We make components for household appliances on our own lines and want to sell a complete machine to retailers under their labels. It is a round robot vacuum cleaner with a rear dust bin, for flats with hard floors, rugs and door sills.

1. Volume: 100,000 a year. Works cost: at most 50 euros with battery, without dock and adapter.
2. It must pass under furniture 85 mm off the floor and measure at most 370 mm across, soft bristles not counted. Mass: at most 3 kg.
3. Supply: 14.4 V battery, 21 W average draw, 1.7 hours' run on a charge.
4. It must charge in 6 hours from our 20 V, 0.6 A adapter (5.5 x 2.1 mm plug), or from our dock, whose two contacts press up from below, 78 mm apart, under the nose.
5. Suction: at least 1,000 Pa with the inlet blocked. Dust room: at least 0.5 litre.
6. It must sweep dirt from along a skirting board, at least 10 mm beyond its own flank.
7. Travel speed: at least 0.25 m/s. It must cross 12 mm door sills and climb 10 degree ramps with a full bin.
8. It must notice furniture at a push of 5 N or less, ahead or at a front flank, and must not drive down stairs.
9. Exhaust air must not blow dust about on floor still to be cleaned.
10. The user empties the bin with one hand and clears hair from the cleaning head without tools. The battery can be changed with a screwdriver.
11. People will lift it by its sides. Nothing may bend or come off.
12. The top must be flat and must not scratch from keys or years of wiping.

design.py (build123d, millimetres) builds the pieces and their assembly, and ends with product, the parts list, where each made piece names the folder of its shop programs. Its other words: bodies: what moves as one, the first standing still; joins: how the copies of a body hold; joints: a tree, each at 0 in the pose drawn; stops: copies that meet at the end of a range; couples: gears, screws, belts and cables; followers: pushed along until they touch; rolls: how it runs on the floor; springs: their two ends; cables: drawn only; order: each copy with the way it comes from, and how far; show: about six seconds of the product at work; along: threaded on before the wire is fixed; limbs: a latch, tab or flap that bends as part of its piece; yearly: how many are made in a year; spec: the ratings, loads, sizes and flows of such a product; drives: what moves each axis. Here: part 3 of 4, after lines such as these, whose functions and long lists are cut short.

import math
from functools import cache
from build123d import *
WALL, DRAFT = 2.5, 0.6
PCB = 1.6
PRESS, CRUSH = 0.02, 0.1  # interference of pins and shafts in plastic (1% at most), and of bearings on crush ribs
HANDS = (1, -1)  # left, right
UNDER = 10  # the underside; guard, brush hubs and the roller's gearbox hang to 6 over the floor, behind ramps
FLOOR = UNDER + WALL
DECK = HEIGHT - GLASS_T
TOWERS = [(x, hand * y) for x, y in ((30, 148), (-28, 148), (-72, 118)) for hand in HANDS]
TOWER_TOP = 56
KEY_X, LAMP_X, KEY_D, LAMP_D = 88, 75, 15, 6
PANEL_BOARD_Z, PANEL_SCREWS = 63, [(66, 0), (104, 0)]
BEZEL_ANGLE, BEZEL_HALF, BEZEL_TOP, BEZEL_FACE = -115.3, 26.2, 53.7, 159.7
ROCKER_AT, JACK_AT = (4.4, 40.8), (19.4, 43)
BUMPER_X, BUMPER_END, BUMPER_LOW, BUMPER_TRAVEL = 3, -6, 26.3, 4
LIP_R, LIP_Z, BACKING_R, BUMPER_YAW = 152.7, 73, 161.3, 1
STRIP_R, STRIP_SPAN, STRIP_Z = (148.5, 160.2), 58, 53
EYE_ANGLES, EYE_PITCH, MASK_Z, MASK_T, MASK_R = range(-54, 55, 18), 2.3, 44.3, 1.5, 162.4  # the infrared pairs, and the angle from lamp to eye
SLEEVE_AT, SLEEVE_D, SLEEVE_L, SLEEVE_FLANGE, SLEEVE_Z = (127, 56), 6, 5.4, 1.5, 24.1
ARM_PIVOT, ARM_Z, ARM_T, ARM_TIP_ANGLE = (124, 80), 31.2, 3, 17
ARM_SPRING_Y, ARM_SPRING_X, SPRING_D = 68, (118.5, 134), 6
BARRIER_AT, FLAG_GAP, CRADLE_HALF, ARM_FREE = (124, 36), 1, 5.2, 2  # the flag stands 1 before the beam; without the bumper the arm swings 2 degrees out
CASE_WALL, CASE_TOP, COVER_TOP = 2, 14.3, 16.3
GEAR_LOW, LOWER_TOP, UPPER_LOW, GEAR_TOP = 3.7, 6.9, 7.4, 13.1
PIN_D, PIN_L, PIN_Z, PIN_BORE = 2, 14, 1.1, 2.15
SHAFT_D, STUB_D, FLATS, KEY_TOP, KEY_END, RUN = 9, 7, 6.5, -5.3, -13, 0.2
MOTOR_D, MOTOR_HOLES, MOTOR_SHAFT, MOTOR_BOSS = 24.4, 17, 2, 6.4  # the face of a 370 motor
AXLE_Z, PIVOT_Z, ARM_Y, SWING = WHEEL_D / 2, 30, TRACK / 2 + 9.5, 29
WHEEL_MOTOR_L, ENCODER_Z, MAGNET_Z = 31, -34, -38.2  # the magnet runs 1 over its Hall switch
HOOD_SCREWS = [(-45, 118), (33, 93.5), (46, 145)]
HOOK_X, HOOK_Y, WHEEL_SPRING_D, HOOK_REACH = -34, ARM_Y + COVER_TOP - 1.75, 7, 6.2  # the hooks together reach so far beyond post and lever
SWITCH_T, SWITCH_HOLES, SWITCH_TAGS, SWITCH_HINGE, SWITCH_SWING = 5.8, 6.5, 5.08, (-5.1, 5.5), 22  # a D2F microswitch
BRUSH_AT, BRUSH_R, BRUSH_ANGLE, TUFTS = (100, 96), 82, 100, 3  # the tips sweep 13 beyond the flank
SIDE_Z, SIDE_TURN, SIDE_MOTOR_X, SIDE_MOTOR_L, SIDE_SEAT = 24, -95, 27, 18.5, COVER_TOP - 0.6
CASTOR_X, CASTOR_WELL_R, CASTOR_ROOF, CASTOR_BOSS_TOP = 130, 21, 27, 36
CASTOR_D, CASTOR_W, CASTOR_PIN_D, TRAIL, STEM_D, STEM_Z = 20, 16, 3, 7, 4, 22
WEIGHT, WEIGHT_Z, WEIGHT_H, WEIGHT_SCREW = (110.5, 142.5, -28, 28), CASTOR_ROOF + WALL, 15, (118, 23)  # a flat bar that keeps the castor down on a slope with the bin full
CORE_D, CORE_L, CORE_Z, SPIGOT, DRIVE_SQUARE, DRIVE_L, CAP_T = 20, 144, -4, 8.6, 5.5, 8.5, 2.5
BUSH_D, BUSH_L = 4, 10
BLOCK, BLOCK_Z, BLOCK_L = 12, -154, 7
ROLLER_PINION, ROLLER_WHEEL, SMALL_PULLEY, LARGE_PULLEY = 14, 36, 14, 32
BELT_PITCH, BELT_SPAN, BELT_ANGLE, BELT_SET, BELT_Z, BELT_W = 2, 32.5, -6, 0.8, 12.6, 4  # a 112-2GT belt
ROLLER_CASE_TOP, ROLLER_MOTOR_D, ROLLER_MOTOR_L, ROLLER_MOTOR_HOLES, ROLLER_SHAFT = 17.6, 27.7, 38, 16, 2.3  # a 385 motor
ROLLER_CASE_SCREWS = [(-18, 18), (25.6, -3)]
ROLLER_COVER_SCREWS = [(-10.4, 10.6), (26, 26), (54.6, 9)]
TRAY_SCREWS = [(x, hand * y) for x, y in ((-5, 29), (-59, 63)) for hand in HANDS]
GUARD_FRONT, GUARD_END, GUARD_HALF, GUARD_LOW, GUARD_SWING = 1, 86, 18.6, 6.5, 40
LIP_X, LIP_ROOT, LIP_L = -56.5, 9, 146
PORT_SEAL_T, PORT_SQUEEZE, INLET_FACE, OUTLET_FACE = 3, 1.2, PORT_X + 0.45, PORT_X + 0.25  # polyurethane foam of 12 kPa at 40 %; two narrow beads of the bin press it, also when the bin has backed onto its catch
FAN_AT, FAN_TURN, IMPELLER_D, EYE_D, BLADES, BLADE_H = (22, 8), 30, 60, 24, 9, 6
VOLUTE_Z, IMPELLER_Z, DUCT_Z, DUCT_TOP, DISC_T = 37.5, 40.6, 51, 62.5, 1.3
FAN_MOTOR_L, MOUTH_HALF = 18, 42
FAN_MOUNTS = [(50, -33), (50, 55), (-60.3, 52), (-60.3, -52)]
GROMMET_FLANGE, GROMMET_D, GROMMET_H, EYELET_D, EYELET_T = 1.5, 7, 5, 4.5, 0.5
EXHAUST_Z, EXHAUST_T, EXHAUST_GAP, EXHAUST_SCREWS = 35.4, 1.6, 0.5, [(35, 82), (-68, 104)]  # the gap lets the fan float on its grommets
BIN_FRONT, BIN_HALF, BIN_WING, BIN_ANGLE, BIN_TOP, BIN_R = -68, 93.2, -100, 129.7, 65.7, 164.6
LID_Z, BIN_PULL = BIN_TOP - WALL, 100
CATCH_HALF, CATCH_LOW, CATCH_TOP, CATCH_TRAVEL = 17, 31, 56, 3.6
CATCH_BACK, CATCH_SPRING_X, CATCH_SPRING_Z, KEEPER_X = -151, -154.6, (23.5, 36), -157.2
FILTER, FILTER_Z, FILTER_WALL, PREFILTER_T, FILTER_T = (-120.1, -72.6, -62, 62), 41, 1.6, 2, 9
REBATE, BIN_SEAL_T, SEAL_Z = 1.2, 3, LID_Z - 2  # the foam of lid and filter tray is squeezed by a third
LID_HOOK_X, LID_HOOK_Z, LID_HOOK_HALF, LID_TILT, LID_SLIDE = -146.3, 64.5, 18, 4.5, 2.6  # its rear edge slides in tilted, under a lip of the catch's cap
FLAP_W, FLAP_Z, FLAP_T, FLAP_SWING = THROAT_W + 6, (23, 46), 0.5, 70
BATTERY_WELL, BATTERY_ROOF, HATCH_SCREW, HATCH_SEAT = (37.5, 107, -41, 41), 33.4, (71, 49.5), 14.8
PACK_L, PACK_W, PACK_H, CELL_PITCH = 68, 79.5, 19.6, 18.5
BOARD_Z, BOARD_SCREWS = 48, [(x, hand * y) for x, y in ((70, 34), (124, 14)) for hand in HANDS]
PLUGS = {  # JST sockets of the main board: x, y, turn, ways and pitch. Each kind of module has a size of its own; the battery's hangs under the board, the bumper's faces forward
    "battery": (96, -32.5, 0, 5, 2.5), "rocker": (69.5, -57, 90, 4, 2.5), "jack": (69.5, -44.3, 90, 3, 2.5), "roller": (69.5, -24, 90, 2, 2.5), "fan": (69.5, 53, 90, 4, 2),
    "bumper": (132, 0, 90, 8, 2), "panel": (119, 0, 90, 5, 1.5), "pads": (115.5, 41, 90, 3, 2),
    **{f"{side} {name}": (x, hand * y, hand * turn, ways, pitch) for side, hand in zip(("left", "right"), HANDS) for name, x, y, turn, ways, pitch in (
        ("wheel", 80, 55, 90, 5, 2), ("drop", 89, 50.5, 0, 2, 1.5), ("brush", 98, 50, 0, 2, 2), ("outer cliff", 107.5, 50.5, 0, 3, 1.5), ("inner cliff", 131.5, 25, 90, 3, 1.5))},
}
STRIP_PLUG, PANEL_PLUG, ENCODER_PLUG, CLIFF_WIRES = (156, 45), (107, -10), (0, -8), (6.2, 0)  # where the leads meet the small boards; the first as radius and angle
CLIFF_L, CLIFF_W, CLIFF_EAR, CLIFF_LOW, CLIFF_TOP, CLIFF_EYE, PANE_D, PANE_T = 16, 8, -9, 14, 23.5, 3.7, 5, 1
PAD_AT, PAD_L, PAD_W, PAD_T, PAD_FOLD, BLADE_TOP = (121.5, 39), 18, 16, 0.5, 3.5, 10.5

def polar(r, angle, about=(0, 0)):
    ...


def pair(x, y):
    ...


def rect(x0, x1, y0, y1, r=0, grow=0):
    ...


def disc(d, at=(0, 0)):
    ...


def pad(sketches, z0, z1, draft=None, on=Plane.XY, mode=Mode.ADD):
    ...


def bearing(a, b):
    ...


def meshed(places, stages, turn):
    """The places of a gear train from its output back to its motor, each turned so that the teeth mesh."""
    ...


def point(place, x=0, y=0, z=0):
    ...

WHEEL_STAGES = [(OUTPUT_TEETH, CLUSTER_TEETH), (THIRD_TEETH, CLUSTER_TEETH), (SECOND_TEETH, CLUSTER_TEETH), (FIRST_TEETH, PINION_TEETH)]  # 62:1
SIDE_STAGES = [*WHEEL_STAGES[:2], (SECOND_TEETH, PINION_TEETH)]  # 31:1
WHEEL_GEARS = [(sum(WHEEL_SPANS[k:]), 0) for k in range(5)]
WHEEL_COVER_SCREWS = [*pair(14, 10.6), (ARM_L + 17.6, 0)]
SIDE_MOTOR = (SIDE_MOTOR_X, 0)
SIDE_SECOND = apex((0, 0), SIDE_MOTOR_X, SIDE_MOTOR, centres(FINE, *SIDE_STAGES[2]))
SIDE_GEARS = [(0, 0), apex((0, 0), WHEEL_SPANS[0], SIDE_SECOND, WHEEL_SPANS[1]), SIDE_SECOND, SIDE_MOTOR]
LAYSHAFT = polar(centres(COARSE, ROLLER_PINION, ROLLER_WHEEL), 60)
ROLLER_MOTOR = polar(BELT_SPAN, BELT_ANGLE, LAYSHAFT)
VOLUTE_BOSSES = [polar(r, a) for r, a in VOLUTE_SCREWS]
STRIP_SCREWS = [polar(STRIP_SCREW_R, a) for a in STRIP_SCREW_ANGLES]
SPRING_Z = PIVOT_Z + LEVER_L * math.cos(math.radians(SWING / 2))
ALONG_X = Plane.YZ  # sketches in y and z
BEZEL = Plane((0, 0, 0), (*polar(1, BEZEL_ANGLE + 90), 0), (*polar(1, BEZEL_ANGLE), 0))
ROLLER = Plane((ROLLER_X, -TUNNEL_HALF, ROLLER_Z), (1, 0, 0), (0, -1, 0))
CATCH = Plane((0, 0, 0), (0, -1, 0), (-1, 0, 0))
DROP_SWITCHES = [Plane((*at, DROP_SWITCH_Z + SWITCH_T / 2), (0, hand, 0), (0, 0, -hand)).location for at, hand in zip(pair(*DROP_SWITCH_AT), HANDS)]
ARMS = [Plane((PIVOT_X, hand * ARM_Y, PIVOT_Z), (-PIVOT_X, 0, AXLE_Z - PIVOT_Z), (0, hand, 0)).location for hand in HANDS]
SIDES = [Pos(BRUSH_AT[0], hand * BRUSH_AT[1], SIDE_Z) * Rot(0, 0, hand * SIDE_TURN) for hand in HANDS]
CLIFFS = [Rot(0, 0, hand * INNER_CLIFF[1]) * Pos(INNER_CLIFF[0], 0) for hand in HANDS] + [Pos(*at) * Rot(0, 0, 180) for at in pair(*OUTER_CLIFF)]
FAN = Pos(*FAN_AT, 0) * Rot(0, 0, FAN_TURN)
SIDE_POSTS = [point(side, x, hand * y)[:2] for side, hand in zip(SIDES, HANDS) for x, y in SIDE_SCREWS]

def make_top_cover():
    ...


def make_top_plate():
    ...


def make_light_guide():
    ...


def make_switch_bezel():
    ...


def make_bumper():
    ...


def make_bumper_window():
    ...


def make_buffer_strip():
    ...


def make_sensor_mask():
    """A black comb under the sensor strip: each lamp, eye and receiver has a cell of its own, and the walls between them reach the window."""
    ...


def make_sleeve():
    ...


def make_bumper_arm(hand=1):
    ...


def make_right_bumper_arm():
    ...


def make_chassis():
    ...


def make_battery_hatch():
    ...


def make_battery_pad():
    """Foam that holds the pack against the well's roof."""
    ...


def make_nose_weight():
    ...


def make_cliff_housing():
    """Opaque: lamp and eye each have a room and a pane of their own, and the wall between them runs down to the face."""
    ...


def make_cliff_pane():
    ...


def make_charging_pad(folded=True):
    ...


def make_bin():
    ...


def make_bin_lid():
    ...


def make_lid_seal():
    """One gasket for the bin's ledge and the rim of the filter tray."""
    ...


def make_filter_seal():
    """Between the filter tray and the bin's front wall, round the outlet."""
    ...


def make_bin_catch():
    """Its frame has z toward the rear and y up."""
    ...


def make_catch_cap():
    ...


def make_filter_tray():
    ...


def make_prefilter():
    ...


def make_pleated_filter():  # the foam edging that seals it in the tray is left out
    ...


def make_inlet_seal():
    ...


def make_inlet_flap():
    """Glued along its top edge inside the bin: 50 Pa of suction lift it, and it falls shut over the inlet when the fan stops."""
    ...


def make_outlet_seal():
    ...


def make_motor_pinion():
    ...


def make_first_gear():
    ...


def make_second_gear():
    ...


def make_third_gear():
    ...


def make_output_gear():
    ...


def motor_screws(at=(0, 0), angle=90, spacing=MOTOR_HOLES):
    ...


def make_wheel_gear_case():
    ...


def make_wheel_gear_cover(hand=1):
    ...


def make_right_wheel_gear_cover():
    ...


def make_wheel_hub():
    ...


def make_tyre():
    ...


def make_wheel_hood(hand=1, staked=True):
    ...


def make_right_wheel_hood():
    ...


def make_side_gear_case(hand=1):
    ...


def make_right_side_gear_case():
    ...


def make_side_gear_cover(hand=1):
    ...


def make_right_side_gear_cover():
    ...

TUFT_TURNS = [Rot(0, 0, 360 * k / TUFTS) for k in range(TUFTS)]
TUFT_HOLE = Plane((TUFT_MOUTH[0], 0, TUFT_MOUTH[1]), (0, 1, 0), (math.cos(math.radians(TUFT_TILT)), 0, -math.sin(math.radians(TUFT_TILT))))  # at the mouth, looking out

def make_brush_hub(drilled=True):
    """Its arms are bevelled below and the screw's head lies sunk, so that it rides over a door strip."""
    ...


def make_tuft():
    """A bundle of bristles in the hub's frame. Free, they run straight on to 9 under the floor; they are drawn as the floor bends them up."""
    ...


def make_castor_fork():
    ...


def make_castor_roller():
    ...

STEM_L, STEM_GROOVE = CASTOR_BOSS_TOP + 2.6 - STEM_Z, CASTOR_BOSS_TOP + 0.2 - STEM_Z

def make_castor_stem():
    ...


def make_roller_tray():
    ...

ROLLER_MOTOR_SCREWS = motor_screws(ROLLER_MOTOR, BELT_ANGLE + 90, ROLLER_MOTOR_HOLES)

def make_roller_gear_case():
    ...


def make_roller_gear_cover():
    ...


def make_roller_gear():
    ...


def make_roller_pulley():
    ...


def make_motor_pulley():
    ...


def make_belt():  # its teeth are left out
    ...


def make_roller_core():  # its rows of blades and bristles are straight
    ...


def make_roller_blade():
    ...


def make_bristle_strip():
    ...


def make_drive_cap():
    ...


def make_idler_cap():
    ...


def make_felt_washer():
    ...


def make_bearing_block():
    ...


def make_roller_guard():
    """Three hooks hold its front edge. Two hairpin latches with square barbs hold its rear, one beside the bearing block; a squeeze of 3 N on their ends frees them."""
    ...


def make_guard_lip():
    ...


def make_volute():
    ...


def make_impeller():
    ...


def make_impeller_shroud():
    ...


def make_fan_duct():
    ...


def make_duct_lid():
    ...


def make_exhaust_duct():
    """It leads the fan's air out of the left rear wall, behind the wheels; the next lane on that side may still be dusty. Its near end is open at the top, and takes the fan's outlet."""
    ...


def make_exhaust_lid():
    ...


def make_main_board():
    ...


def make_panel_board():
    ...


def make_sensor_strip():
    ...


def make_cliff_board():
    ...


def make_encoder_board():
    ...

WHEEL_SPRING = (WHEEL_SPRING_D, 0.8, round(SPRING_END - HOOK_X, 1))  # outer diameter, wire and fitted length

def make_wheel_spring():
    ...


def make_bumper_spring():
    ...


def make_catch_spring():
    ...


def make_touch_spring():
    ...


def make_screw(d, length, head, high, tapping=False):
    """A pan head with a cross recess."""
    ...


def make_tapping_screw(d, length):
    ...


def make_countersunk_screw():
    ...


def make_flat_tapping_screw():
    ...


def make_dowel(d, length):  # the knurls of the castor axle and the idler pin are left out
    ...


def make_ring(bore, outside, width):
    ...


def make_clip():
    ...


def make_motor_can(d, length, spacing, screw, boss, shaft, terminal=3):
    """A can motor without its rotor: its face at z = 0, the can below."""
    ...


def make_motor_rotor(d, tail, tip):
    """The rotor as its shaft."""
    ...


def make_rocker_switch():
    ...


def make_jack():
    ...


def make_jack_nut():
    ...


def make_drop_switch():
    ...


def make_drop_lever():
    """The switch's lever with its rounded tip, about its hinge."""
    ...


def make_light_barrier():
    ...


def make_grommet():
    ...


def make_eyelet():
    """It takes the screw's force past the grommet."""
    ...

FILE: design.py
def make_battery():
    """Four 18650 cells side by side in a sleeve, with tabs and insulators at their ends and the protection board along one side."""
    x, r = sum(BATTERY_WELL[:2]) / 2, PACK_H / 2
    first = r - PACK_W / 2
    with BuildPart() as p:
        cells = [disc(PACK_H, (first + CELL_PITCH * k, r)) for k in range(4)]
        pad([*cells, rect(first, PACK_W / 2, 1.5, PACK_H - 1.5, 1)], x - PACK_L / 2, x + PACK_L / 2, 0, ALONG_X)
    return p.part


# ---- Places of the copies
FLIP = Rot(180, 0, 0)
UP, DOWN, FORE, AFT = [0, 0, 1], [0, 0, -1], [1, 0, 0], [-1, 0, 0]
BUMPER = Pos(BUMPER_X, 0, 0)
DECK_FRAME = ROLLER.location
WHEEL_TRAINS = [[arm * gear for gear in meshed(WHEEL_GEARS, WHEEL_STAGES, 0)] for arm in ARMS]
SIDE_TRAINS = [[side * gear for gear in meshed([(x, hand * y) for x, y in SIDE_GEARS], SIDE_STAGES, hand * (BRUSH_ANGLE - SIDE_TURN))] for side, hand in zip(SIDES, HANDS)]
TRAINS = WHEEL_TRAINS + SIDE_TRAINS
ROLLER_TRAIN = [DECK_FRAME * gear for gear in meshed([(0, 0), LAYSHAFT], [(ROLLER_WHEEL, ROLLER_PINION)], 45)]
ROLLER_AXIS = ROLLER_TRAIN[0]
SIDE_MOTORS = [side * Pos(*SIDE_MOTOR, COVER_TOP) * Rot(0, 0, hand * bearing(SIDE_MOTOR, SIDE_SECOND)) * FLIP for side, hand in zip(SIDES, HANDS)]
ROLLER_MOTOR_FACE = DECK_FRAME * Pos(*ROLLER_MOTOR) * Rot(0, 0, BELT_ANGLE)
ENCODERS = [arm * Pos(0, 0, ENCODER_Z + PCB) * Rot(0, 0, turn) * FLIP for arm, turn in zip(ARMS, (0, 180))]
ROCKER = BEZEL.location * Pos(*ROCKER_AT, BEZEL_FACE) * Rot(0, 0, -90)
JACK = BEZEL.location * Pos(*JACK_AT, BEZEL_FACE)
CASTOR_AXLE = Pos(CASTOR_X - TRAIL, 0, CASTOR_D / 2) * Rot(90, 0, 0)
CORE_END = CORE_Z - CORE_L
FLAP = Pos(BIN_FRONT - WALL, 0, BIN_TOP) * Rot(0, DRAFT, 0) * Pos(-FLAP_T, 0, -BIN_TOP) * ALONG_X.location  # on the inside of the bin's front wall
OUTWARD = [[0, hand, 0] for hand in HANDS]
INWARD = OUTWARD[::-1]

if __name__ == "__main__":
    screw_9, screw_13, screw_22 = (make_tapping_screw(2.9, length) for length in (9.5, 13, 22))
    small_6, small_9 = (make_tapping_screw(2.2, length) for length in (6.5, 9.5))
    motor_screw, roller_motor_screw, fan_motor_screw = make_screw(3, 5, 5.6, 2.4), make_screw(2.5, 5, 5, 2.1), make_countersunk_screw()
    sleeve, cliff_housing, cliff_board, charging_pad, grommet = make_sleeve(), make_cliff_housing(), make_cliff_board(), make_charging_pad(), make_grommet()
    pinion, first_gear, second_gear, third_gear, output_gear, gear_pin = make_motor_pinion(), make_first_gear(), make_second_gear(), make_third_gear(), make_output_gear(), make_dowel(PIN_D, PIN_L)
    wheel_case, hub, tyre, encoder_board, wheel_spring, drop_switch = make_wheel_gear_case(), make_wheel_hub(), make_tyre(), make_encoder_board(), make_wheel_spring(), make_drop_switch()

    wheel_motor, wheel_rotor = make_motor_can(MOTOR_D, WHEEL_MOTOR_L, MOTOR_HOLES, 3, MOTOR_BOSS, MOTOR_SHAFT, 3.6), make_motor_rotor(MOTOR_SHAFT, 39, 7.8)
    side_motor, side_rotor = make_motor_can(MOTOR_D, SIDE_MOTOR_L, MOTOR_HOLES, 3, MOTOR_BOSS, MOTOR_SHAFT), make_motor_rotor(MOTOR_SHAFT, SIDE_MOTOR_L, 8)
    magnet, brush_hub, tuft, barrier, bumper_spring = make_ring(MOTOR_SHAFT - PRESS, 12, 2), make_brush_hub(), make_tuft(), make_light_barrier(), make_bumper_spring()
    pane, flat_screw = make_cliff_pane(), make_flat_tapping_screw()
    blade, bristles, felt, drop_lever, eyelet = make_roller_blade(), make_bristle_strip(), make_felt_washer(), make_drop_lever(), make_eyelet()
    assembly = Compound(children=[
        Location() * make_chassis(),  # Chassis-1
        Location() * make_top_cover(),  # Top cover-1
        *[Pos(*at, TOWER_TOP - WALL) * FLIP * screw_9 for at in TOWERS],  # Cover screw
        Pos(0, 0, DECK) * make_top_plate(),  # Top plate-1
        Pos(0, 0, PANEL_BOARD_Z + PCB) * make_light_guide(),  # Light guide-1
        Pos(KEY_X, 0, PANEL_BOARD_Z + PCB) * make_touch_spring(),  # Touch spring-1
        Pos(0, 0, PANEL_BOARD_Z) * make_panel_board(),  # Panel board-1
        *[Pos(*at, PANEL_BOARD_Z) * FLIP * small_6 for at in PANEL_SCREWS],  # Panel screw
        BEZEL.location * make_switch_bezel(),  # Switch bezel-1
        ROCKER * make_rocker_switch(),  # Rocker switch-1
        JACK * make_jack(),  # Charging jack-1
        JACK * Pos(0, 0, -6) * make_jack_nut(),  # Jack nut-1
        BUMPER * make_bumper(),  # Bumper-1
        BUMPER * make_bumper_window(),  # Bumper window-1
        BUMPER * make_buffer_strip(),  # Buffer strip-1
        BUMPER * Pos(0, 0, STRIP_Z + PCB) * FLIP * make_sensor_strip(),  # Sensor strip-1
        BUMPER * make_sensor_mask(),  # Sensor mask-1
        *[BUMPER * Pos(*at, STRIP_Z - MASK_T) * FLIP * small_9 for at in STRIP_SCREWS],  # Strip screw
        *[Pos(*at, SLEEVE_Z) * sleeve for at in pair(*SLEEVE_AT)],  # Sleeve
        *[Pos(*at, SLEEVE_Z - SLEEVE_FLANGE) * FLIP * screw_13 for at in pair(*SLEEVE_AT)],  # Sleeve screw
        *[Pos(*at, ARM_Z - 0.2 + SLEEVE_L) * FLIP * sleeve for at in pair(*ARM_PIVOT)],  # Sleeve
        *[Pos(*at, ARM_Z - 0.2 + SLEEVE_L + SLEEVE_FLANGE) * screw_13 for at in pair(*ARM_PIVOT)],  # Sleeve screw
        Pos(0, 0, ARM_Z) * make_bumper_arm(),  # Left bumper arm-1
        Pos(0, 0, ARM_Z) * make_right_bumper_arm(),  # Right bumper arm-1
        *[Pos(*at, ARM_Z + ARM_T / 2) * Rot(0, 90, 0) * bumper_spring for at in pair(ARM_SPRING_X[0], ARM_SPRING_Y)],  # Bumper spring
        Pos(0, 0, BOARD_Z) * make_main_board(),  # Main board-1
        *[Pos(*at, BOARD_Z) * barrier for at in pair(*BARRIER_AT)],  # Light barrier
        *[Pos(*at, BOARD_Z + PCB) * screw_9 for at in BOARD_SCREWS],  # Board screw
        *[cliff * cliff_housing for cliff in CLIFFS],  # Cliff housing
        *[cliff * Pos(*at, CLIFF_LOW + 0.2) * pane for cliff in CLIFFS for at in pair(0, CLIFF_EYE)],  # Cliff pane
        *[cliff * Pos(0, 0, CLIFF_TOP + PCB) * FLIP * cliff_board for cliff in CLIFFS],  # Cliff board
        *[cliff * Pos(CLIFF_EAR, 0, CLIFF_TOP + PCB) * small_9 for cliff in CLIFFS],  # Cliff screw
        *[Pos(*at, UNDER) * charging_pad for at in pair(*PAD_AT)],  # Charging pad
        Pos(0, 0, BATTERY_ROOF - PACK_H) * make_battery(),  # Battery-1
        Pos(0, 0, FLOOR) * make_battery_pad(),  # Battery pad-1
        Location() * make_battery_hatch(),  # Battery hatch-1
        *[Pos(*at, HATCH_SEAT - 2) * FLIP * screw_9 for at in pair(*HATCH_SCREW)],  # Hatch screw
        # Gears: copies 1 and 2 drive the left and right wheel, 3 and 4 the side brushes
        *[train[0] * output_gear for train in TRAINS],  # Output gear
        *[train[1] * third_gear for train in TRAINS],  # Third gear
        *[train[2] * second_gear for train in TRAINS],  # Second gear
        *[train[3] * first_gear for train in WHEEL_TRAINS],  # First gear
        *[train[4] * Pos(0, 0, 3.2) * pinion for train in WHEEL_TRAINS],  # Motor pinion
        *[train[3] * Pos(0, 0, GEAR_TOP - 0.2) * FLIP * pinion for train in SIDE_TRAINS],  # Motor pinion
        *[gear * Pos(0, 0, PIN_Z) * gear_pin for train in TRAINS for gear in train[1:-1]],  # Gear pin
        *[arm * wheel_case for arm in ARMS],  # Wheel gear case
        ARMS[0] * make_wheel_gear_cover(),  # Left wheel gear cover-1
        ARMS[1] * make_right_wheel_gear_cover(),  # Right wheel gear cover-1
        *[arm * Pos(*at, COVER_TOP) * small_9 for arm in ARMS for at in WHEEL_COVER_SCREWS],  # Gearbox screw
        *[arm * wheel_motor for arm in ARMS],  # Wheel motor
        *[train[4] * wheel_rotor for train in WHEEL_TRAINS],  # Wheel rotor
        *[arm * Pos(*at, CASE_WALL) * motor_screw for arm in ARMS for at in motor_screws()],  # Motor screw
        *[place * encoder_board for place in ENCODERS],  # Encoder board
        *[arm * Pos(0, 0, MAGNET_Z) * magnet for arm in ARMS],  # Encoder magnet
        *[train[0] * hub for train in WHEEL_TRAINS],  # Wheel hub
        *[train[0] * tyre for train in WHEEL_TRAINS],  # Tyre
        *[train[0] * Pos(0, 0, KEY_END - 2) * FLIP * screw_9 for train in WHEEL_TRAINS],  # Hub screw
        Location() * make_wheel_hood(),  # Left wheel hood-1
        Location() * make_right_wheel_hood(),  # Right wheel hood-1
        *[Pos(x, hand * y, PIVOT_Z + WALL) * screw_9 for hand in HANDS for x, y in HOOD_SCREWS],  # Hood screw
        *[place * drop_switch for place in DROP_SWITCHES],  # Drop switch
        *[place * Pos(*SWITCH_HINGE) * Rot(0, 0, SWITCH_SWING) * drop_lever for place in DROP_SWITCHES],  # Drop lever
        *[Pos(*at, SPRING_Z) * Rot(0, 90, 0) * wheel_spring for at in pair(HOOK_X, HOOK_Y)],  # Wheel spring
        SIDES[0] * make_side_gear_case(),  # Left side gear case-1
        SIDES[1] * make_right_side_gear_case(),  # Right side gear case-1
        SIDES[0] * make_side_gear_cover(),  # Left side gear cover-1
        SIDES[1] * make_right_side_gear_cover(),  # Right side gear cover-1
        *[Pos(*at, SIDE_Z + SIDE_SEAT) * screw_22 for at in SIDE_POSTS],  # Side drive screw
        *[face * side_motor for face in SIDE_MOTORS],  # Side motor
        *[train[3] * Pos(0, 0, COVER_TOP) * FLIP * side_rotor for train in SIDE_TRAINS],  # Side rotor
        *[face * Pos(*at, CASE_WALL) * motor_screw for face in SIDE_MOTORS for at in motor_screws()],  # Motor screw
        *[train[0] * brush_hub for train in SIDE_TRAINS],  # Brush hub
        *[train[0] * turn * tuft for train in SIDE_TRAINS for turn in TUFT_TURNS],  # Bristle tuft
        *[train[0] * Pos(0, 0, KEY_END - 1.6) * FLIP * screw_9 for train in SIDE_TRAINS],  # Hub screw
        Pos(CASTOR_X, 0, 0) * make_castor_fork(),  # Castor fork-1
        Pos(CASTOR_X, 0, STEM_Z) * make_castor_stem(),  # Castor stem-1
        Pos(CASTOR_X, 0, STEM_Z + STEM_GROOVE + 0.025) * make_clip(),  # Castor clip-1
        CASTOR_AXLE * make_castor_roller(),  # Castor roller-1
        CASTOR_AXLE * Pos(0, 0, -12) * make_dowel(CASTOR_PIN_D, 24),  # Castor axle-1
        Pos(0, 0, WEIGHT_Z) * make_nose_weight(),  # Nose weight-1
        *[Pos(*at, WEIGHT_Z + WEIGHT_H) * screw_22 for at in pair(*WEIGHT_SCREW)],  # Weight screw
        Location() * make_roller_tray(),  # Roller tray-1
        *[Pos(*at, UNDER) * FLIP * flat_screw for at in TRAY_SCREWS],  # Tray screw
        DECK_FRAME * make_roller_gear_case(),  # Roller gear case-1
        DECK_FRAME * make_roller_gear_cover(),  # Roller gear cover-1
        *[DECK_FRAME * Pos(*at, CASE_WALL) * small_6 for at in ROLLER_CASE_SCREWS],  # Roller case screw
        *[DECK_FRAME * Pos(*at, ROLLER_CASE_TOP + CASE_WALL) * small_9 for at in ROLLER_COVER_SCREWS],  # Gearbox screw
        ROLLER_MOTOR_FACE * make_motor_can(ROLLER_MOTOR_D, ROLLER_MOTOR_L, ROLLER_MOTOR_HOLES, 2.5, 10, ROLLER_SHAFT),  # Roller motor-1
        ROLLER_MOTOR_FACE * make_motor_rotor(ROLLER_SHAFT, ROLLER_MOTOR_L, 17),  # Roller rotor-1
        *[DECK_FRAME * Pos(*at, CASE_WALL) * roller_motor_screw for at in ROLLER_MOTOR_SCREWS],  # Roller motor screw
        ROLLER_MOTOR_FACE * make_motor_pulley(),  # Motor pulley-1
        DECK_FRAME * make_belt(),  # Belt-1
        ROLLER_TRAIN[1] * make_roller_pulley(),  # Roller pulley-1
        ROLLER_TRAIN[1] * Pos(0, 0, 6.7) * make_ring(PIN_D + 0.03, BUSH_D, BUSH_L),  # Pulley bush-1
        ROLLER_TRAIN[1] * Pos(0, 0, 0.9) * make_dowel(PIN_D, 18),  # Pulley pin-1
        ROLLER_AXIS * make_roller_gear(),  # Roller gear-1
        DECK_FRAME * Pos(0, 0, 1.2) * make_ring(8, 10.6, 5),  # Drive bearing inner-1
        DECK_FRAME * Pos(0, 0, 1.2) * make_ring(10.7, 16, 5),  # Drive bearing outer-1
        ROLLER_AXIS * Pos(0, 0, CORE_END) * make_roller_core(),  # Roller core-1
        *[ROLLER_AXIS * Pos(0, 0, CORE_END) * Rot(0, 0, a) * blade for a in (0, 180)],  # Roller blade
        *[ROLLER_AXIS * Pos(0, 0, CORE_END) * Rot(0, 0, a) * bristles for a in (90, 270)],  # Bristle strip
        ROLLER_AXIS * Pos(0, 0, CORE_Z) * make_drive_cap(),  # Drive cap-1
        ROLLER_AXIS * Pos(0, 0, CORE_END) * FLIP * make_idler_cap(),  # Idler cap-1
        *[ROLLER_AXIS * Pos(0, 0, z) * felt for z in (CORE_Z + CAP_T, CORE_END - CAP_T - 1)],  # Felt washer
        ROLLER_AXIS * Pos(0, 0, CORE_END - 11.5) * make_dowel(3, 10),  # Idler pin-1
        DECK_FRAME * Pos(0, 0, BLOCK_Z - 4) * make_ring(3, 4.3, 3),  # Idler bearing inner-1
        DECK_FRAME * Pos(0, 0, BLOCK_Z - 4) * make_ring(4.4, 7, 3),  # Idler bearing outer-1
        DECK_FRAME * Pos(0, 0, BLOCK_Z) * FLIP * make_bearing_block(),  # Bearing block-1
        Location() * make_roller_guard(),  # Roller guard-1
        Pos(LIP_X, LIP_L / 2, LIP_ROOT) * Rot(90, 0, 0) * make_guard_lip(),  # Guard lip-1
        FAN * make_volute(),  # Volute-1
        FAN * Pos(0, 0, VOLUTE_Z) * make_motor_can(MOTOR_D, FAN_MOTOR_L, MOTOR_HOLES, 3, MOTOR_BOSS, MOTOR_SHAFT, 2),  # Fan motor-1
        FAN * Pos(0, 0, VOLUTE_Z) * make_motor_rotor(MOTOR_SHAFT, FAN_MOTOR_L, 9.5),  # Fan rotor-1
        *[FAN * Pos(*at, VOLUTE_Z + WALL) * fan_motor_screw for at in motor_screws()],  # Fan motor screw
        FAN * Pos(0, 0, IMPELLER_Z) * make_impeller(),  # Impeller-1
        FAN * Pos(0, 0, IMPELLER_Z + DISC_T + BLADE_H) * make_impeller_shroud(),  # Impeller shroud-1
        Location() * make_fan_duct(),  # Fan duct-1
        Location() * make_duct_lid(),  # Duct lid-1
        *[FAN * Pos(*at, DUCT_Z + 2) * screw_9 for at in VOLUTE_BOSSES],  # Volute screw
        *[Pos(*at, DUCT_Z - GROMMET_FLANGE) * grommet for at in FAN_MOUNTS],  # Fan grommet
        *[Pos(*at, DUCT_Z - GROMMET_FLANGE) * eyelet for at in FAN_MOUNTS],  # Fan eyelet
        *[Pos(*at, DUCT_Z - GROMMET_FLANGE + GROMMET_H + EYELET_T) * screw_13 for at in FAN_MOUNTS],  # Fan screw
        Location() * make_exhaust_duct(),  # Exhaust duct-1
        Location() * make_exhaust_lid(),  # Exhaust lid-1
        *[Pos(*at, EXHAUST_Z + WALL) * screw_9 for at in EXHAUST_SCREWS],  # Exhaust screw
        ALONG_X.offset(INLET_FACE - PORT_SEAL_T).location * make_inlet_seal(),  # Inlet seal-1
        ALONG_X.offset(OUTLET_FACE - PORT_SEAL_T).location * make_outlet_seal(),  # Outlet seal-1
        Location() * make_bin(),  # Bin-1
        FLAP * make_inlet_flap(),  # Inlet flap-1
        Location() * make_bin_lid(),  # Bin lid-1
        Pos(0, 0, LID_Z - BIN_SEAL_T) * make_lid_seal(),  # Lid seal-1
        CATCH.location * make_bin_catch(),  # Bin catch-1
        Pos(CATCH_SPRING_X, 0, CATCH_SPRING_Z[0]) * make_catch_spring(),  # Catch spring-1
        Location() * make_catch_cap(),  # Catch cap-1
        Location() * make_filter_tray(),  # Filter tray-1
        ALONG_X.offset(FILTER[1] - 0.1).location * make_filter_seal(),  # Filter seal-1
        Pos(0, 0, FILTER_Z + FILTER_WALL) * make_prefilter(),  # Pre-filter-1
        Pos(0, 0, FILTER_Z + FILTER_WALL + PREFILTER_T) * make_pleated_filter(),  # Pleated filter-1
    ])


# ---- The product
def made(name, material, finish, **more):
    return {name: {"folder": name.lower().replace(" ", "_").replace("-", ""), "material": material, "finish": finish, **more}}


def tapped(d, pitch, spacing):
    return [{"male": False, "d": d, "pitch": pitch, "from": [x, y, 0], "to": [x, y, -4]} for x, y in motor_screws(spacing=spacing)]


def motor(name, title, grams, shaft_grams, threads):
    """A bought motor: its can and its rotor."""
    return {f"{name} motor": {"bought": title, "material": "steel", "finish": "zinc steel", "grams": grams, "threads": threads},
            f"{name} rotor": {"bought": title, "material": "steel", "finish": "steel", "grams": shaft_grams}}


def copies(name, *numbers):
    return [f"{name}-{n}" for n in numbers]


def put(names, way=None, travel=30, **more):
    names = [names] if isinstance(names, str) else names
    return {"put": names, **({"from": way, "travel": travel} if way else {}), **more}


def hinge(name, on, place, z=0, **more):
    """A hinge about the z axis of a place, which moves the body of the same name."""
    return {"name": name, "type": "hinge", "on": on, "moves": name, "at": point(place, 0, 0, z), "axis": [round(v, 6) for v in place.z_axis.direction], **more}


WHITE, BLACK, GREY, NATURAL, BLUE = "#f1f0f3 plastic", "#1b1b1d plastic", "#55585e plastic", "#ece8dc plastic", "#2f9fc4 plastic"
POM = "acetal (POM)"
pieces = {}
for material, finish, names in [
    ("ABS", WHITE, ["Top cover", "Bumper"]),
    ("ABS", BLACK, ["Chassis", "Switch bezel", "Battery hatch", "Bin catch", "Catch cap", "Wheel hub", "Roller tray", "Cliff housing", "Sensor mask", "Exhaust duct", "Exhaust lid"]),
    ("PA6-GF30", BLACK, ["Wheel gear case", "Left wheel gear cover", "Right wheel gear cover", "Left side gear case", "Right side gear case", "Left side gear cover", "Right side gear cover",
                         "Roller gear case", "Roller gear cover", "Volute", "Impeller", "Impeller shroud"]),
    ("ABS", "#26282c plastic", ["Bin", "Bin lid"]),
    ("ABS", GREY, ["Fan duct", "Duct lid", "Filter tray", "Roller guard", "Roller core", "Drive cap", "Idler cap"]),
    ("PC", "#2b2a28 plastic", ["Bumper window", "Cliff pane"]),
    ("PC", "clear", ["Light guide"]),
    (POM, NATURAL, ["Sleeve", "Second gear", "Output gear", "Castor roller", "Roller gear", "Motor pulley", "Bearing block"]),
    ("PA6", NATURAL, ["First gear", "Third gear", "Roller pulley"]),
    (POM, BLACK, ["Motor pinion", "Castor fork", "Left bumper arm", "Right bumper arm"]),  # carbon black makes the arms' flags opaque to infrared
    ("PP", GREY, ["Brush hub"]),
    ("TPE", "black rubber", ["Buffer strip", "Tyre", "Guard lip"]),
    ("TPE", BLUE, ["Roller blade"]),
    ("foam", "dark grey foam", ["Inlet seal", "Outlet seal", "Lid seal", "Filter seal", "Pre-filter", "Battery pad"]),
    ("rubber CR", "black rubber", ["Inlet flap"]),
    ("felt", "grey felt", ["Felt washer"]),
    ("FR4", "green", ["Main board", "Panel board", "Sensor strip", "Cliff board", "Encoder board"]),
    ("spring steel", "zinc steel", ["Wheel spring"]),
    ("stainless steel 304", "stainless steel", ["Bumper spring", "Catch spring", "Touch spring"]),
    ("cold-heading steel C10C", "zinc steel", ["Castor stem"]),
    ("mild steel S235", "zinc steel", ["Nose weight"]),
]:
    for name in names:
        pieces |= made(name, material, finish)
pieces |= made("Charging pad", "brass C260", "nickel", set=True) | made("Left wheel hood", "ABS", BLACK, set=True) | made("Right wheel hood", "ABS", BLACK, set=True)
for standard, names in {
    "TAPPING 2.9x9.5": ["Cover screw", "Board screw", "Hatch screw", "Hub screw", "Hood screw", "Exhaust screw", "Volute screw"],
    "TAPPING 2.9x13": ["Sleeve screw", "Fan screw"], "TAPPING 2.9x22": ["Side drive screw", "Weight screw"],
    "TAPPING 2.2x6.5": ["Panel screw", "Roller case screw"], "TAPPING 2.2x9.5": ["Strip screw", "Cliff screw", "Gearbox screw"],
    "ISO7045 M3x5": ["Motor screw"], "ISO7045 M2.5x5": ["Roller motor screw"], "ISO10642 M3x6": ["Fan motor screw"],  # bought with a threadlocking patch
    "ISO2338 2x14": ["Gear pin"], "ISO2338 2x18": ["Pulley pin"], "DIN6799 3.2": ["Castor clip"], "ISO4035 M8x1": ["Jack nut"],
    "BEARING 688": ["Drive bearing inner", "Drive bearing outer"], "BEARING 683": ["Idler bearing inner", "Idler bearing outer"], "JACK 5.5x2.1": ["Charging jack"],
}.items():
    pieces |= {name: {"bought": standard} for name in names}
pieces |= motor("Wheel", "DC motor RC-370 12 V 5500 rpm 3 W with knurled shaft and tail shaft", 57, 1.1, tapped(3, 0.5, MOTOR_HOLES))
pieces |= motor("Side", "DC motor size 310 12 V 5000 rpm 1 W with M3 face and knurled shaft", 25, 0.6, tapped(3, 0.5, MOTOR_HOLES))
pieces |= motor("Roller", "DC motor RS-385 14.4 V 7400 rpm 7 W with knurled shaft", 76, 1.7, tapped(2.5, 0.45, ROLLER_MOTOR_HOLES))
pieces |= motor("Fan", "brushless motor BL2418 14.4 V 14500 rpm 12 W with built-in driver and knurled shaft", 33, 0.6, tapped(3, 0.5, MOTOR_HOLES))
pieces |= {
    "Top plate": {"bought": "toughened glass 3 mm, cut to size and back-printed, clear over key and lamp", "material": "glass", "finish": "#cdd8e2 paint", "grams": 530},
    "Rocker switch": {"bought": "rocker switch KCD1 21 x 15, 6 A", "material": "PA6", "finish": BLACK, "grams": 4},
    "Battery": {"bought": "lithium-ion battery pack 4S1P 18650, 14.4 V 2600 mAh, with protection board and thermistor", "material": "PVC", "finish": "#8fd06a plastic", "grams": 195},
    "Drop switch": {"bought": "lever microswitch D2F-01L3, 30 V 0.1 A", "material": "PBT-GF30", "finish": BLACK, "grams": 0.5},
    "Drop lever": {"bought": "lever microswitch D2F-01L3, 30 V 0.1 A", "material": "stainless steel 304", "finish": "stainless steel"},
    "Tray screw": {"bought": "countersunk tapping screw ISO 7050 ST2.9 x 9.5", "material": "steel", "finish": "zinc steel", "grams": 0.4,
                   "threads": [{"male": True, "d": 2.9, "pitch": -1.1, "from": [0, 0, -1.4], "to": [0, 0, -9.5]}]},
    "Pulley bush": {"bought": "oil-impregnated sintered bronze bush 2 x 4 x 10", "material": "sintered bronze", "finish": "bronze", "grams": 0.65},
    "Castor axle": {"bought": "pin 3 x 24, knurled at one end", "material": "steel", "finish": "zinc steel", "grams": 1.3},
    "Idler pin": {"bought": "pin 3 x 10, knurled at one end", "material": "steel", "finish": "steel", "grams": 0.55},
    "Light barrier": {"bought": "slotted optical sensor ITR9608, 5 mm gap", "material": "PC", "finish": BLACK, "grams": 0.6},
    "Encoder magnet": {"bought": "plastic-bonded ferrite ring magnet 12 x 2 for a 2 mm shaft, 8 poles", "material": "ferrite", "finish": "dark grey", "grams": 1},
    "Belt": {"bought": "toothed belt 112-2GT-4", "material": "rubber CR", "finish": "black rubber", "grams": 0.6},
    "Fan grommet": {"bought": "damping grommet 9.4 x 5.6 for a 7 mm hole", "material": "rubber NBR", "finish": "black rubber", "grams": 0.25},
    "Fan eyelet": {"bought": "flanged spacer 4.5 x 5 with a 3.1 bore", "material": "steel", "finish": "zinc steel", "grams": 0.5},
    "Bristle tuft": {"bought": "tuft of nylon bristles 0.2 x 76", "material": "PA6", "finish": "#6d7075 plastic", "grams": 0.4},
    "Bristle strip": {"bought": "strip brush 15 x 144 with nylon bristles", "material": "PA6", "finish": "#3a3b3e plastic", "grams": 3},
    "Pleated filter": {"bought": "pleated filter element E11, 120 x 44 x 9", "material": "card", "finish": "white", "grams": 9},
}

bodies = {"frame": ["Chassis-1"]}
joints, couples, stops, springs, followers, drives, joins, order = [], [], [], [], [], [], [], []
GEARS = ["Output gear", "Third gear", "Second gear", "First gear"]
BOTH = list(zip((1, 2), ("left", "right"), HANDS))


def gear_train(n, train, stages, names, on):
    """Bodies, hinges and couples from a train's output back to its motor."""
    wheels = [f"{gear}-{n}" for gear in GEARS[:len(stages)]] + [f"Motor pinion-{n}"]
    for name, wheel, place in zip(names, wheels, train):
        bodies[name] = [wheel]
        joints.append(hinge(name, on, place, LOWER_TOP))
    for k, (wheel, pinion) in enumerate(stages):
        couples.append({"follows": names[k + 1], "drive": names[k], "ratio": -wheel / pinion, "between": [wheels[k + 1], wheels[k]]})


# Wheel modules
for n, side, hand in BOTH:
    arm, wheel, rotor, out, back = f"{side} arm", f"{side} wheel", f"{side} wheel rotor", OUTWARD[n - 1], INWARD[n - 1]
    case, cover, hood = f"Wheel gear case-{n}", f"{side.title()} wheel gear cover-1", f"{side.title()} wheel hood-1"
    pins, screws, fixing = copies("Gear pin", *range(3 * n - 2, 3 * n + 1)), copies("Gearbox screw", *range(3 * n - 2, 3 * n + 1)), copies("Motor screw", 2 * n - 1, 2 * n)
    bodies[arm] = [case, cover, f"Wheel motor-{n}", f"Encoder board-{n}", *pins, *screws, *fixing]
    joints.append({**hinge(arm, "frame", ARMS[n - 1]), "axis": [0, -1, 0], "range": [0, SWING], "lifted": True})
    gear_train(n, WHEEL_TRAINS[n - 1], WHEEL_STAGES, [wheel, f"{wheel} third gear", f"{wheel} second gear", f"{wheel} first gear", rotor], arm)
    bodies[wheel] += [f"Wheel hub-{n}", f"Tyre-{n}", f"Hub screw-{n}"]
    bodies[rotor] += [f"Wheel rotor-{n}", f"Encoder magnet-{n}"]
    bodies[f"{side} drop lever"] = [f"Drop lever-{n}"]
    joints.append({**hinge(f"{side} drop lever", "frame", DROP_SWITCHES[n - 1] * Pos(*SWITCH_HINGE) * FLIP), "range": [0, SWITCH_SWING + 1]})
    followers.append({"joint": f"{side} drop lever", "between": [f"Drop lever-{n}", cover], "toward": -1})
    stops += [{"joint": arm, "at": at, "between": [cover, hood]} for at in (0, SWING)]
    springs.append({"copy": f"Wheel spring-{n}", "from": ["frame", [HOOK_X, hand * HOOK_Y, SPRING_Z]], "to": [arm, [HOOK_X + WHEEL_SPRING[2], hand * HOOK_Y, SPRING_Z]]})
    drives.append({"joint": wheel, "by": [f"Wheel motor-{n}", f"Wheel rotor-{n}"], "rated": 0.2, "peak": 0.6, "speed": 480})
    joins += [[pin, case, "press"] for pin in pins] + [[f"Motor pinion-{n}", f"Wheel rotor-{n}", "press"], [f"Encoder magnet-{n}", f"Wheel rotor-{n}", "press"],
              [f"Encoder board-{n}", f"Wheel motor-{n}", "solder"], [f"Tyre-{n}", f"Wheel hub-{n}", "press"], [f"Drop switch-{n}", hood, "stake"]]
    order += [{"group": wheel, "steps": [put(f"Wheel hub-{n}"), put(f"Tyre-{n}", out, 20)]},
              {"group": arm, "steps": [put(case), put([f"Wheel motor-{n}", f"Wheel rotor-{n}"], back, 40), put(fixing, out), put(f"Encoder board-{n}", back, 15), put(f"Encoder magnet-{n}", back, 15),
                                       put(f"Motor pinion-{n}", out), put(pins, out), put([f"First gear-{n}", f"Third gear-{n}"], out), put(f"Second gear-{n}", out), put(f"Output gear-{n}", out, 35),
                                       put(cover, out), put(screws, out), put(f"@{wheel}", back), put(f"Hub screw-{n}", back)]},
              {"group": f"{side} hood", "steps": [put(hood), put([f"Drop switch-{n}", f"Drop lever-{n}"], UP)]}]

# Side brush drives
for n, side, hand in BOTH:
    brush, rotor, k = f"{side} brush", f"{side} brush rotor", n + 2
    case, cover, pins, tufts = f"{side.title()} side gear case-1", f"{side.title()} side gear cover-1", copies("Gear pin", 2 * n + 5, 2 * n + 6), copies("Bristle tuft", *range(3 * n - 2, 3 * n + 1))
    gear_train(k, SIDE_TRAINS[n - 1], SIDE_STAGES, [brush, f"{brush} third gear", f"{brush} second gear", rotor], "frame")
    bodies[brush] += [f"Brush hub-{n}", f"Hub screw-{k}", *tufts]
    bodies[rotor] += [f"Side rotor-{n}"]
    drives.append({"joint": brush, "by": [f"Side motor-{n}", f"Side rotor-{n}"], "rated": 0.03, "peak": 0.12, "speed": 960})
    joins += [[pin, case, "press"] for pin in pins] + [[f"Motor pinion-{k}", f"Side rotor-{n}", "press"]] + [[tuft, f"Brush hub-{n}", "press"] for tuft in tufts]  # a wire staple anchors each tuft
    ways = [list((SIDE_TRAINS[n - 1][0] * turn * TUFT_HOLE.location).z_axis.direction) for turn in TUFT_TURNS]
    order += [{"group": brush, "steps": [put(f"Brush hub-{n}"), *(put(tuft, way, 15) for tuft, way in zip(tufts, ways))]},
              {"group": f"{side} side motor", "steps": [put(cover), put([f"Side motor-{n}", f"Side rotor-{n}"], UP), put(copies("Motor screw", 2 * k - 1, 2 * k), DOWN), put(f"Motor pinion-{k}", DOWN)]},
              {"group": f"{side} side drive", "steps": [put(case), put(pins, UP), put(f"Third gear-{k}", UP), put(f"Second gear-{k}", UP), put(f"Output gear-{k}", UP, 35), put(f"@{side} side motor", UP)]}]

# Bumper and its arms
bodies["bumper"] = ["Bumper-1", "Bumper window-1", "Buffer strip-1", "Sensor strip-1", "Sensor mask-1", *copies("Strip screw", 1, 2, 3, 4)]
joints.append({"name": "bumper", "type": "turn-slide", "on": "frame", "moves": "bumper", "at": [SLEEVE_AT[0], 0, BUMPER_LOW + 1], "axis": AFT, "about": UP,
               "range": {"slide": [0, BUMPER_TRAVEL], "turn": [-BUMPER_YAW, BUMPER_YAW]}, "after": {"bumper.slide": 1}})  # a knock on a flank swings it about the far sleeve, and trips the near arm alone
stops += [{"joint": "bumper.slide", "at": at, "between": ["Bumper-1", "Sleeve-1"]} for at in (0, BUMPER_TRAVEL)]
joins += [["Bumper window-1", "Bumper-1", "glue"], ["Buffer strip-1", "Bumper-1", "press"]]
for n, side, hand in BOTH:
    arm, lever, z = f"{side} bumper arm", f"{side.title()} bumper arm-1", ARM_Z + ARM_T / 2
    bodies[arm] = [lever]
    joints.append({**hinge(arm, "frame", Pos(ARM_PIVOT[0], hand * ARM_PIVOT[1], z)), "axis": [0, 0, -hand], "range": [-ARM_FREE, 7]})
    stops.append({"joint": arm, "at": -ARM_FREE, "between": [lever, "Chassis-1"]})
    followers.append({"joint": arm, "between": [lever, "Bumper-1"], "toward": -1})
    springs.append({"copy": f"Bumper spring-{n}", "from": ["frame", [ARM_SPRING_X[0], hand * ARM_SPRING_Y, z]], "to": [arm, [ARM_SPRING_X[1], hand * ARM_SPRING_Y, z]]})
    joins += [[f"Light barrier-{n}", "Main board-1", "solder"], [f"Charging pad-{n}", "Chassis-1", "stake"]]  # the pad's tabs are folded over

# Castor, roller and fan
bodies |= {
    "castor": ["Castor fork-1", "Castor stem-1", "Castor clip-1", "Castor axle-1"], "castor roller": ["Castor roller-1"],
    "roller": ["Roller gear-1", "Drive bearing inner-1", "Roller core-1", *copies("Roller blade", 1, 2), *copies("Bristle strip", 1, 2), "Drive cap-1", "Idler cap-1", *copies("Felt washer", 1, 2), "Idler pin-1", "Idler bearing inner-1"],
    "roller pulley": ["Roller pulley-1", "Pulley bush-1"], "roller rotor": ["Roller rotor-1", "Motor pulley-1"], "fan": ["Impeller-1", "Impeller shroud-1", "Fan rotor-1"],
    "bin": ["Bin-1", "Inlet flap-1", "Bin lid-1", "Lid seal-1", "Catch cap-1", "Catch spring-1", "Filter tray-1", "Filter seal-1", "Pre-filter-1", "Pleated filter-1"], "catch": ["Bin catch-1"],
}
joints += [
    hinge("castor", "frame", Pos(CASTOR_X, 0, CASTOR_ROOF + 4)), hinge("castor roller", "castor", CASTOR_AXLE),
    hinge("roller", "frame", DECK_FRAME, 3.7), hinge("roller pulley", "frame", ROLLER_TRAIN[1], 12), hinge("roller rotor", "frame", ROLLER_MOTOR_FACE), hinge("fan", "frame", FAN, VOLUTE_Z),
    {"name": "bin", "type": "slide", "on": "frame", "moves": "bin", "at": [BIN_WING, 0, FLOOR], "axis": AFT, "range": [0, BIN_PULL], "after": {"catch": CATCH_TRAVEL}, "comes_out": True},
    {"name": "catch", "type": "slide", "on": "bin", "moves": "catch", "at": [CATCH_SPRING_X, 0, 50], "axis": DOWN, "range": [0, CATCH_TRAVEL]},
]
couples += [{"follows": "roller pulley", "drive": "roller", "ratio": -ROLLER_WHEEL / ROLLER_PINION, "between": ["Roller pulley-1", "Roller gear-1"]},
            {"follows": "roller rotor", "drive": "roller pulley", "between": ["Motor pulley-1", "Roller pulley-1"], "belt": "Belt-1"}]
stops += [{"joint": "catch", "at": 0, "between": ["Bin catch-1", "Catch cap-1"]}, {"joint": "catch", "at": CATCH_TRAVEL, "between": ["Bin catch-1", "Bin-1"]}]
springs.append({"copy": "Catch spring-1", "from": ["bin", [CATCH_SPRING_X, 0, CATCH_SPRING_Z[0]]], "to": ["catch", [CATCH_SPRING_X, 0, CATCH_SPRING_Z[1]]]})

drives += [{"joint": "roller", "by": ["Roller motor-1", "Roller rotor-1"], "rated": 0.04, "peak": 0.2, "speed": 7500},
           {"joint": "fan", "by": ["Fan motor-1", "Fan rotor-1"], "rated": 0.0078, "peak": 0.016, "speed": 87000}]
joins += [
    ["Castor stem-1", "Castor fork-1", "press"], ["Castor axle-1", "Castor fork-1", "press"],
    ["Drive bearing outer-1", "Roller gear case-1", "press"], ["Drive bearing inner-1", "Roller gear-1", "press"], ["Pulley pin-1", "Roller gear case-1", "press"], ["Motor pulley-1", "Roller rotor-1", "press"],
    ["Pulley bush-1", "Roller pulley-1", "press"], ["Exhaust lid-1", "Exhaust duct-1", "weld"], ["Inlet flap-1", "Bin-1", "glue"], ["Battery pad-1", "Battery hatch-1", "glue"],
    *([f"Cliff pane-{k + 1}", f"Cliff housing-{k // 2 + 1}", "glue"] for k in range(8)),
    ["Drive cap-1", "Roller core-1", "glue"], ["Idler cap-1", "Roller core-1", "glue"], ["Idler pin-1", "Idler cap-1", "press"],
    ["Felt washer-1", "Drive cap-1", "glue"], ["Felt washer-2", "Idler cap-1", "glue"], ["Idler bearing inner-1", "Idler pin-1", "press"], ["Idler bearing outer-1", "Bearing block-1", "press"],
    ["Roller guard-1", "Chassis-1", "snap"], ["Guard lip-1", "Roller guard-1", "press"],
    ["Impeller-1", "Fan rotor-1", "press"], ["Impeller shroud-1", "Impeller-1", "weld"], ["Duct lid-1", "Fan duct-1", "weld"],
    ["Inlet seal-1", "Roller tray-1", "glue"], ["Outlet seal-1", "Fan duct-1", "glue"], ["Lid seal-1", "Bin lid-1", "glue"], ["Filter seal-1", "Filter tray-1", "glue"],
    ["Catch cap-1", "Bin-1", "weld"], ["Bin lid-1", "Bin-1", "snap"], ["Pleated filter-1", "Filter tray-1", "press"],
    ["Top plate-1", "Top cover-1", "glue"],  # by elastic tape, whose thickness is left out
    ["Rocker switch-1", "Switch bezel-1", "snap"],
]

RIGHT, LEFT, RADIAL = OUTWARD[1], OUTWARD[0], list(BEZEL.z_dir)
order += [
    {"group": "castor", "steps": [put("Castor fork-1"), put("Castor stem-1", DOWN), put("Castor roller-1", DOWN), put("Castor axle-1", LEFT, 35)]},
    {"group": "switch panel", "steps": [put("Switch bezel-1"), put(["Rocker switch-1", "Charging jack-1"], RADIAL), put("Jack nut-1", [-v for v in RADIAL], 15)]},
    {"group": "bearing block", "steps": [put("Bearing block-1"), put(["Idler bearing outer-1", "Idler bearing inner-1"], RIGHT, 15)]},
    {"group": "brush roller", "steps": [put("Roller core-1"), put([*copies("Roller blade", 1, 2), *copies("Bristle strip", 1, 2)], LEFT, 150), put("Drive cap-1", RIGHT), put("Idler cap-1", LEFT),
                                        put("Idler pin-1", LEFT), put("Felt washer-1", RIGHT), put("Felt washer-2", LEFT), put("@bearing block", LEFT)]},
    {"group": "roller motor", "steps": [put("Roller gear case-1"), put(["Roller motor-1", "Roller rotor-1"], LEFT), put(copies("Roller motor screw", 1, 2), RIGHT), put(["Drive bearing outer-1", "Drive bearing inner-1"], RIGHT)]},
    {"group": "pulley", "steps": [put("Roller pulley-1"), put("Pulley bush-1", RIGHT, 15)]},
    {"group": "roller unit", "steps": [put("Roller tray-1"), put("Inlet seal-1", AFT), put("@brush roller", DOWN, 45), put("@roller motor", RIGHT, 50), put(copies("Roller case screw", 1, 2), RIGHT),
                                       put(["Roller gear-1", "Pulley pin-1"], RIGHT, 35), put("@pulley", RIGHT), put("Motor pulley-1", RIGHT), put("Belt-1", in_place="wound"),  # slipped over the pulleys with the motor slid in
                                       put("Roller gear cover-1", RIGHT), put(copies("Gearbox screw", 7, 8, 9), RIGHT)]},
    {"group": "guard", "steps": [put("Roller guard-1"), put("Guard lip-1", DOWN)]},
    {"group": "impeller", "steps": [put("Impeller-1"), put("Impeller shroud-1", UP)]},
    {"group": "fan", "steps": [put("Volute-1"), put(["Fan motor-1", "Fan rotor-1"], DOWN), put(copies("Fan motor screw", 1, 2), UP), put("@impeller", UP), put("Fan duct-1", UP),
                               put(copies("Volute screw", 1, 2, 3), UP), put("Duct lid-1", UP), put("Outlet seal-1", AFT), put(copies("Fan grommet", 1, 2, 3, 4), UP), put(copies("Fan eyelet", 1, 2, 3, 4), UP)]},
    {"group": "exhaust", "steps": [put("Exhaust duct-1"), put("Exhaust lid-1", UP)]},
    {"group": "hatch", "steps": [put("Battery hatch-1"), put("Battery pad-1", UP)]},
    *({"group": f"cliff {n}", "steps": [put(f"Cliff housing-{n}"), put(copies("Cliff pane", 2 * n - 1, 2 * n), DOWN, 10)]} for n in range(1, 5)),
    {"group": "main board", "steps": [put("Main board-1"), put(copies("Light barrier", 1, 2), DOWN)]},
    {"group": "top", "steps": [put("Top cover-1"), put("Top plate-1", UP), put("Light guide-1", DOWN), put("Touch spring-1", DOWN), put("Panel board-1", DOWN, 50), put(copies("Panel screw", 1, 2), DOWN)]},
    {"group": "strip", "steps": [put("Sensor strip-1"), put("Sensor mask-1", DOWN)]},
    {"group": "bumper", "steps": [put("Bumper-1"), put(["Bumper window-1", "Buffer strip-1"], FORE, 160), put("@strip", AFT, 170), put(copies("Strip screw", 1, 2, 3, 4), DOWN, 35)]},
    {"group": "filter", "steps": [put("Filter tray-1"), put("Pre-filter-1", UP), put("Pleated filter-1", UP), put("Filter seal-1", FORE)]},
    {"group": "lid", "steps": [put("Bin lid-1"), put("Lid seal-1", DOWN)]},
    {"group": "bin", "steps": [put("Bin-1"), put("Inlet flap-1", UP, 45), put("Catch spring-1", UP, 50), put("Bin catch-1", UP, 45), put("Catch cap-1", UP), put("@filter", UP),
                               put("@lid", turn={"at": [LID_HOOK_X, 0, LID_HOOK_Z], "axis": RIGHT, "angle": LID_TILT}, path=[[LID_SLIDE, 0, 0.2], [0, 0, 30]])]},
    put("Chassis-1"), put(copies("Charging pad", 1, 2), DOWN), *(put(f"@cliff {n}", UP, 60) for n in range(1, 5)), put(copies("Cliff board", 1, 2, 3, 4), UP, 60), put(copies("Cliff screw", 1, 2, 3, 4), UP),
    put("@castor", DOWN, 35), put("Castor clip-1", AFT, 8), put("Nose weight-1", UP, 40), put(copies("Weight screw", 1, 2), UP), put("@switch panel", UP, 50),
    put("@roller unit", UP, 70), put(copies("Tray screw", 1, 2, 3, 4), DOWN),
    *(step for n, side, _ in BOTH for step in (
        put(f"@{side} arm", UP, 70), put(f"@{side} hood", UP, 50), put(copies("Hood screw", *range(3 * n - 2, 3 * n + 1)), UP), put(f"Wheel spring-{n}", UP),
        put(f"@{side} side drive", UP, 60), put(copies("Side drive screw", *range(3 * n - 2, 3 * n + 1)), UP),
        put(f"{side.title()} bumper arm-1", UP, 40), put(f"Sleeve-{n + 2}", UP), put(f"Sleeve screw-{n + 2}", UP), put(f"Bumper spring-{n}", UP))),
    put("@exhaust", UP, 40), put(copies("Exhaust screw", 1, 2), UP, 35), put("@fan", UP, 55), put(copies("Fan screw", 1, 2, 3, 4), UP), put("@main board", UP, 40), put(copies("Board screw", 1, 2, 3, 4), UP),
    put("@bin", AFT, 110),
    put("@top", UP, 50), put(copies("Cover screw", *range(1, 7)), DOWN, 60),
    # The bumper's lead is plugged in through the open front, with the bumper held 100 ahead of its place
    put("@bumper", FORE, 175), put(copies("Sleeve", 1, 2), DOWN), put(copies("Sleeve screw", 1, 2), DOWN, 35),
    put("Battery-1", DOWN), put("@hatch", DOWN), put(copies("Hatch screw", 1, 2), DOWN),
    put("@guard", DOWN, turn={"at": [GUARD_FRONT, 0, UNDER], "axis": RIGHT, "angle": GUARD_SWING}),
    put("@left brush", DOWN), put("@right brush", DOWN), put(copies("Hub screw", 3, 4), DOWN),
]


def lead(d, colours, corners, plug, pin, high, row=(0, 0, 0), on="frame", ahead=0):
    """Wires in one bundle: from a part's pins, `row` apart, round the corners and from a height into a socket of the main board, from `pin` on.
    They come down so far `ahead` of a socket that faces forward."""
    x, y, turn, ways, pitch = PLUGS[plug]
    count, along = len(colours), Vector(*polar(1, turn))
    spread = d / 2 / math.sin(math.pi / count) if count > 1 else 0
    x, y = polar((pin + (count - 1) / 2 - (ways + 1) / 2) * pitch, turn, (x, y))
    mouth = [(x + ahead, y, BOARD_Z + PCB + 2.4), (x, y, BOARD_Z + PCB + 2.4)] if ahead else [(x, y, BOARD_Z + PCB * (high > BOARD_Z))]
    path = [Vector(*c) for c in (*corners, (x + ahead, y, high), *mouth)]
    runs = [(b - a).normalized() for a, b in zip(path, path[1:])]
    side = runs[0].cross(Vector(1, 1, 1)).normalized()
    marks = [(path[0], runs[0], side)]
    for corner, into, out in zip(path[1:], runs, runs[1:]):
        back = (3.8 * d + spread) * math.tan(math.radians(into.get_angle(out) / 2))
        before, side = side, side.rotate(Axis((0, 0, 0), into.cross(out)), into.get_angle(out))
        marks += [mark for mark in ((corner - into * back, into, before), (corner + out * back, out, side)) if (mark[0] - marks[-1][0]).length > 0.5]
    wires = []
    for k, colour in enumerate(colours):
        u, v, place = *polar(spread, 360 * k / count), k - (count - 1) / 2
        through = []
        for at, way, side in marks:
            fanned = max(0, 1 - (at - path[0]).length / 12)
            through.append((at + (side * u + way.cross(side) * v) * (1 - fanned) + Vector(*row) * place * fanned, way))
        through.append((path[-1] + along * pitch * place, runs[-1]))
        wires.append({"d": d, "finish": f"{colour} plastic", "through": [["frame" if n else on, [round(c, 2) for c in at], [round(c, 3) for c in way]] for n, (at, way) in enumerate(through)]})
    return wires


def upright(x, y, *heights):
    return [(x, y, z) for z in heights]


# Rails
#   Battery, 14.4 V (12 to 16.8), 1.5 A in use, 5 A fuse; 5.6 A for the moment until the controller cuts them, if all motors stall at once. From the pack by its lead with the thermistor's wire,
#     then through the rocker, which cuts every drive; both plugs carry each pole on two 3 A contacts and two wires
#   3.3 V, 0.4 A of 2 A: step-down converter AP63203 on the battery rail, for controller, gyroscope, sensors and lamps
#   Charger, 20 V 0.6 A: from the jack's pair or the two floor pads' wires, through diodes to a CN3704, which runs on that supply alone and so wakes a flat pack.
#     It trickles, then gives 0.6 A up to 16.8 V (1 %), watches the thermistor, and feeds the pack's side of the rocker through a 1 A fuse
# Drivers and inputs, all on the main board
#   Wheel motors: a DRV8870 bridge each, limited to 0.65 A (0.6 N m at the wheel), which also brakes; Hall encoders: counter inputs; one 5-core lead a wheel
#   Roller motor: AO3400A switch with a shunt, 2.3 A stalled, 2.5 A fuse; its own pair on a 3 A plug. Side motors: an AO3400A switch each, 0.4 A stalled, one 1 A fuse; a pair each.
#     The switches drive one way only, so the right motor's pair is crossed at its terminals: the brushes turn against each other and both sweep inward
#   Fan: its own driver, 1.1 A at most, 1.5 A fuse, with PWM in and speed out; 4-core lead
#   Drop switches: inputs that close 3 degrees before the lower stop, and stop wheels and brushes; a pair each. Light barriers: inputs, soldered under the board
#   Cliff boards: analogue inputs, 3 cores each. Sensor strip: 3 analogue and 2 receiver inputs, 8 cores, 160 long. Panel: key input and 2 lamp outputs, 5 cores
POLES, SIGNALS = ["red", "black"], ["white", "yellow", "blue", "green", "orange", "brown"]
cables = [
    *lead(1.3, ["red", "red", "white", "black", "black"], [(83, -30, BATTERY_ROOF), (83, -18, 35.7), (83, -2, 35.7), (96, -2, 35.7)], "battery", 1, 35.7, (1.8, 0, 0)),  # its loop lets the pack out of the well
    *lead(1, POLES + SIGNALS[:2], [(FAN_AT[0], FAN_AT[1] + MOTOR_D / 2, 21.5), (FAN_AT[0], 52, 21.5), (36, 64, 22), *upright(58, 64, 24, 65)], "fan", 1, 65, (1.2, 0, 0)),
    *lead(0.8, POLES[::-1] + SIGNALS[:3], [(PANEL_PLUG[0], PANEL_PLUG[1] - 2, 66), (PANEL_PLUG[0], -28, 66), (122, -28, 66)], "panel", 1, 66, (1, 0, 0)),
    *lead(0.8, SIGNALS[:2] + POLES[::-1] + SIGNALS[2:], [(*polar(r, STRIP_PLUG[1], (BUMPER_X, 0)), 57) for r in (STRIP_PLUG[0] - 3, 134)] + [(122, 80, 61), (138, 60, 64), (146, 30, 64)],
          "bumper", 1, 64, (*polar(2, STRIP_PLUG[1] - 90), 0), "bumper", 13),
]
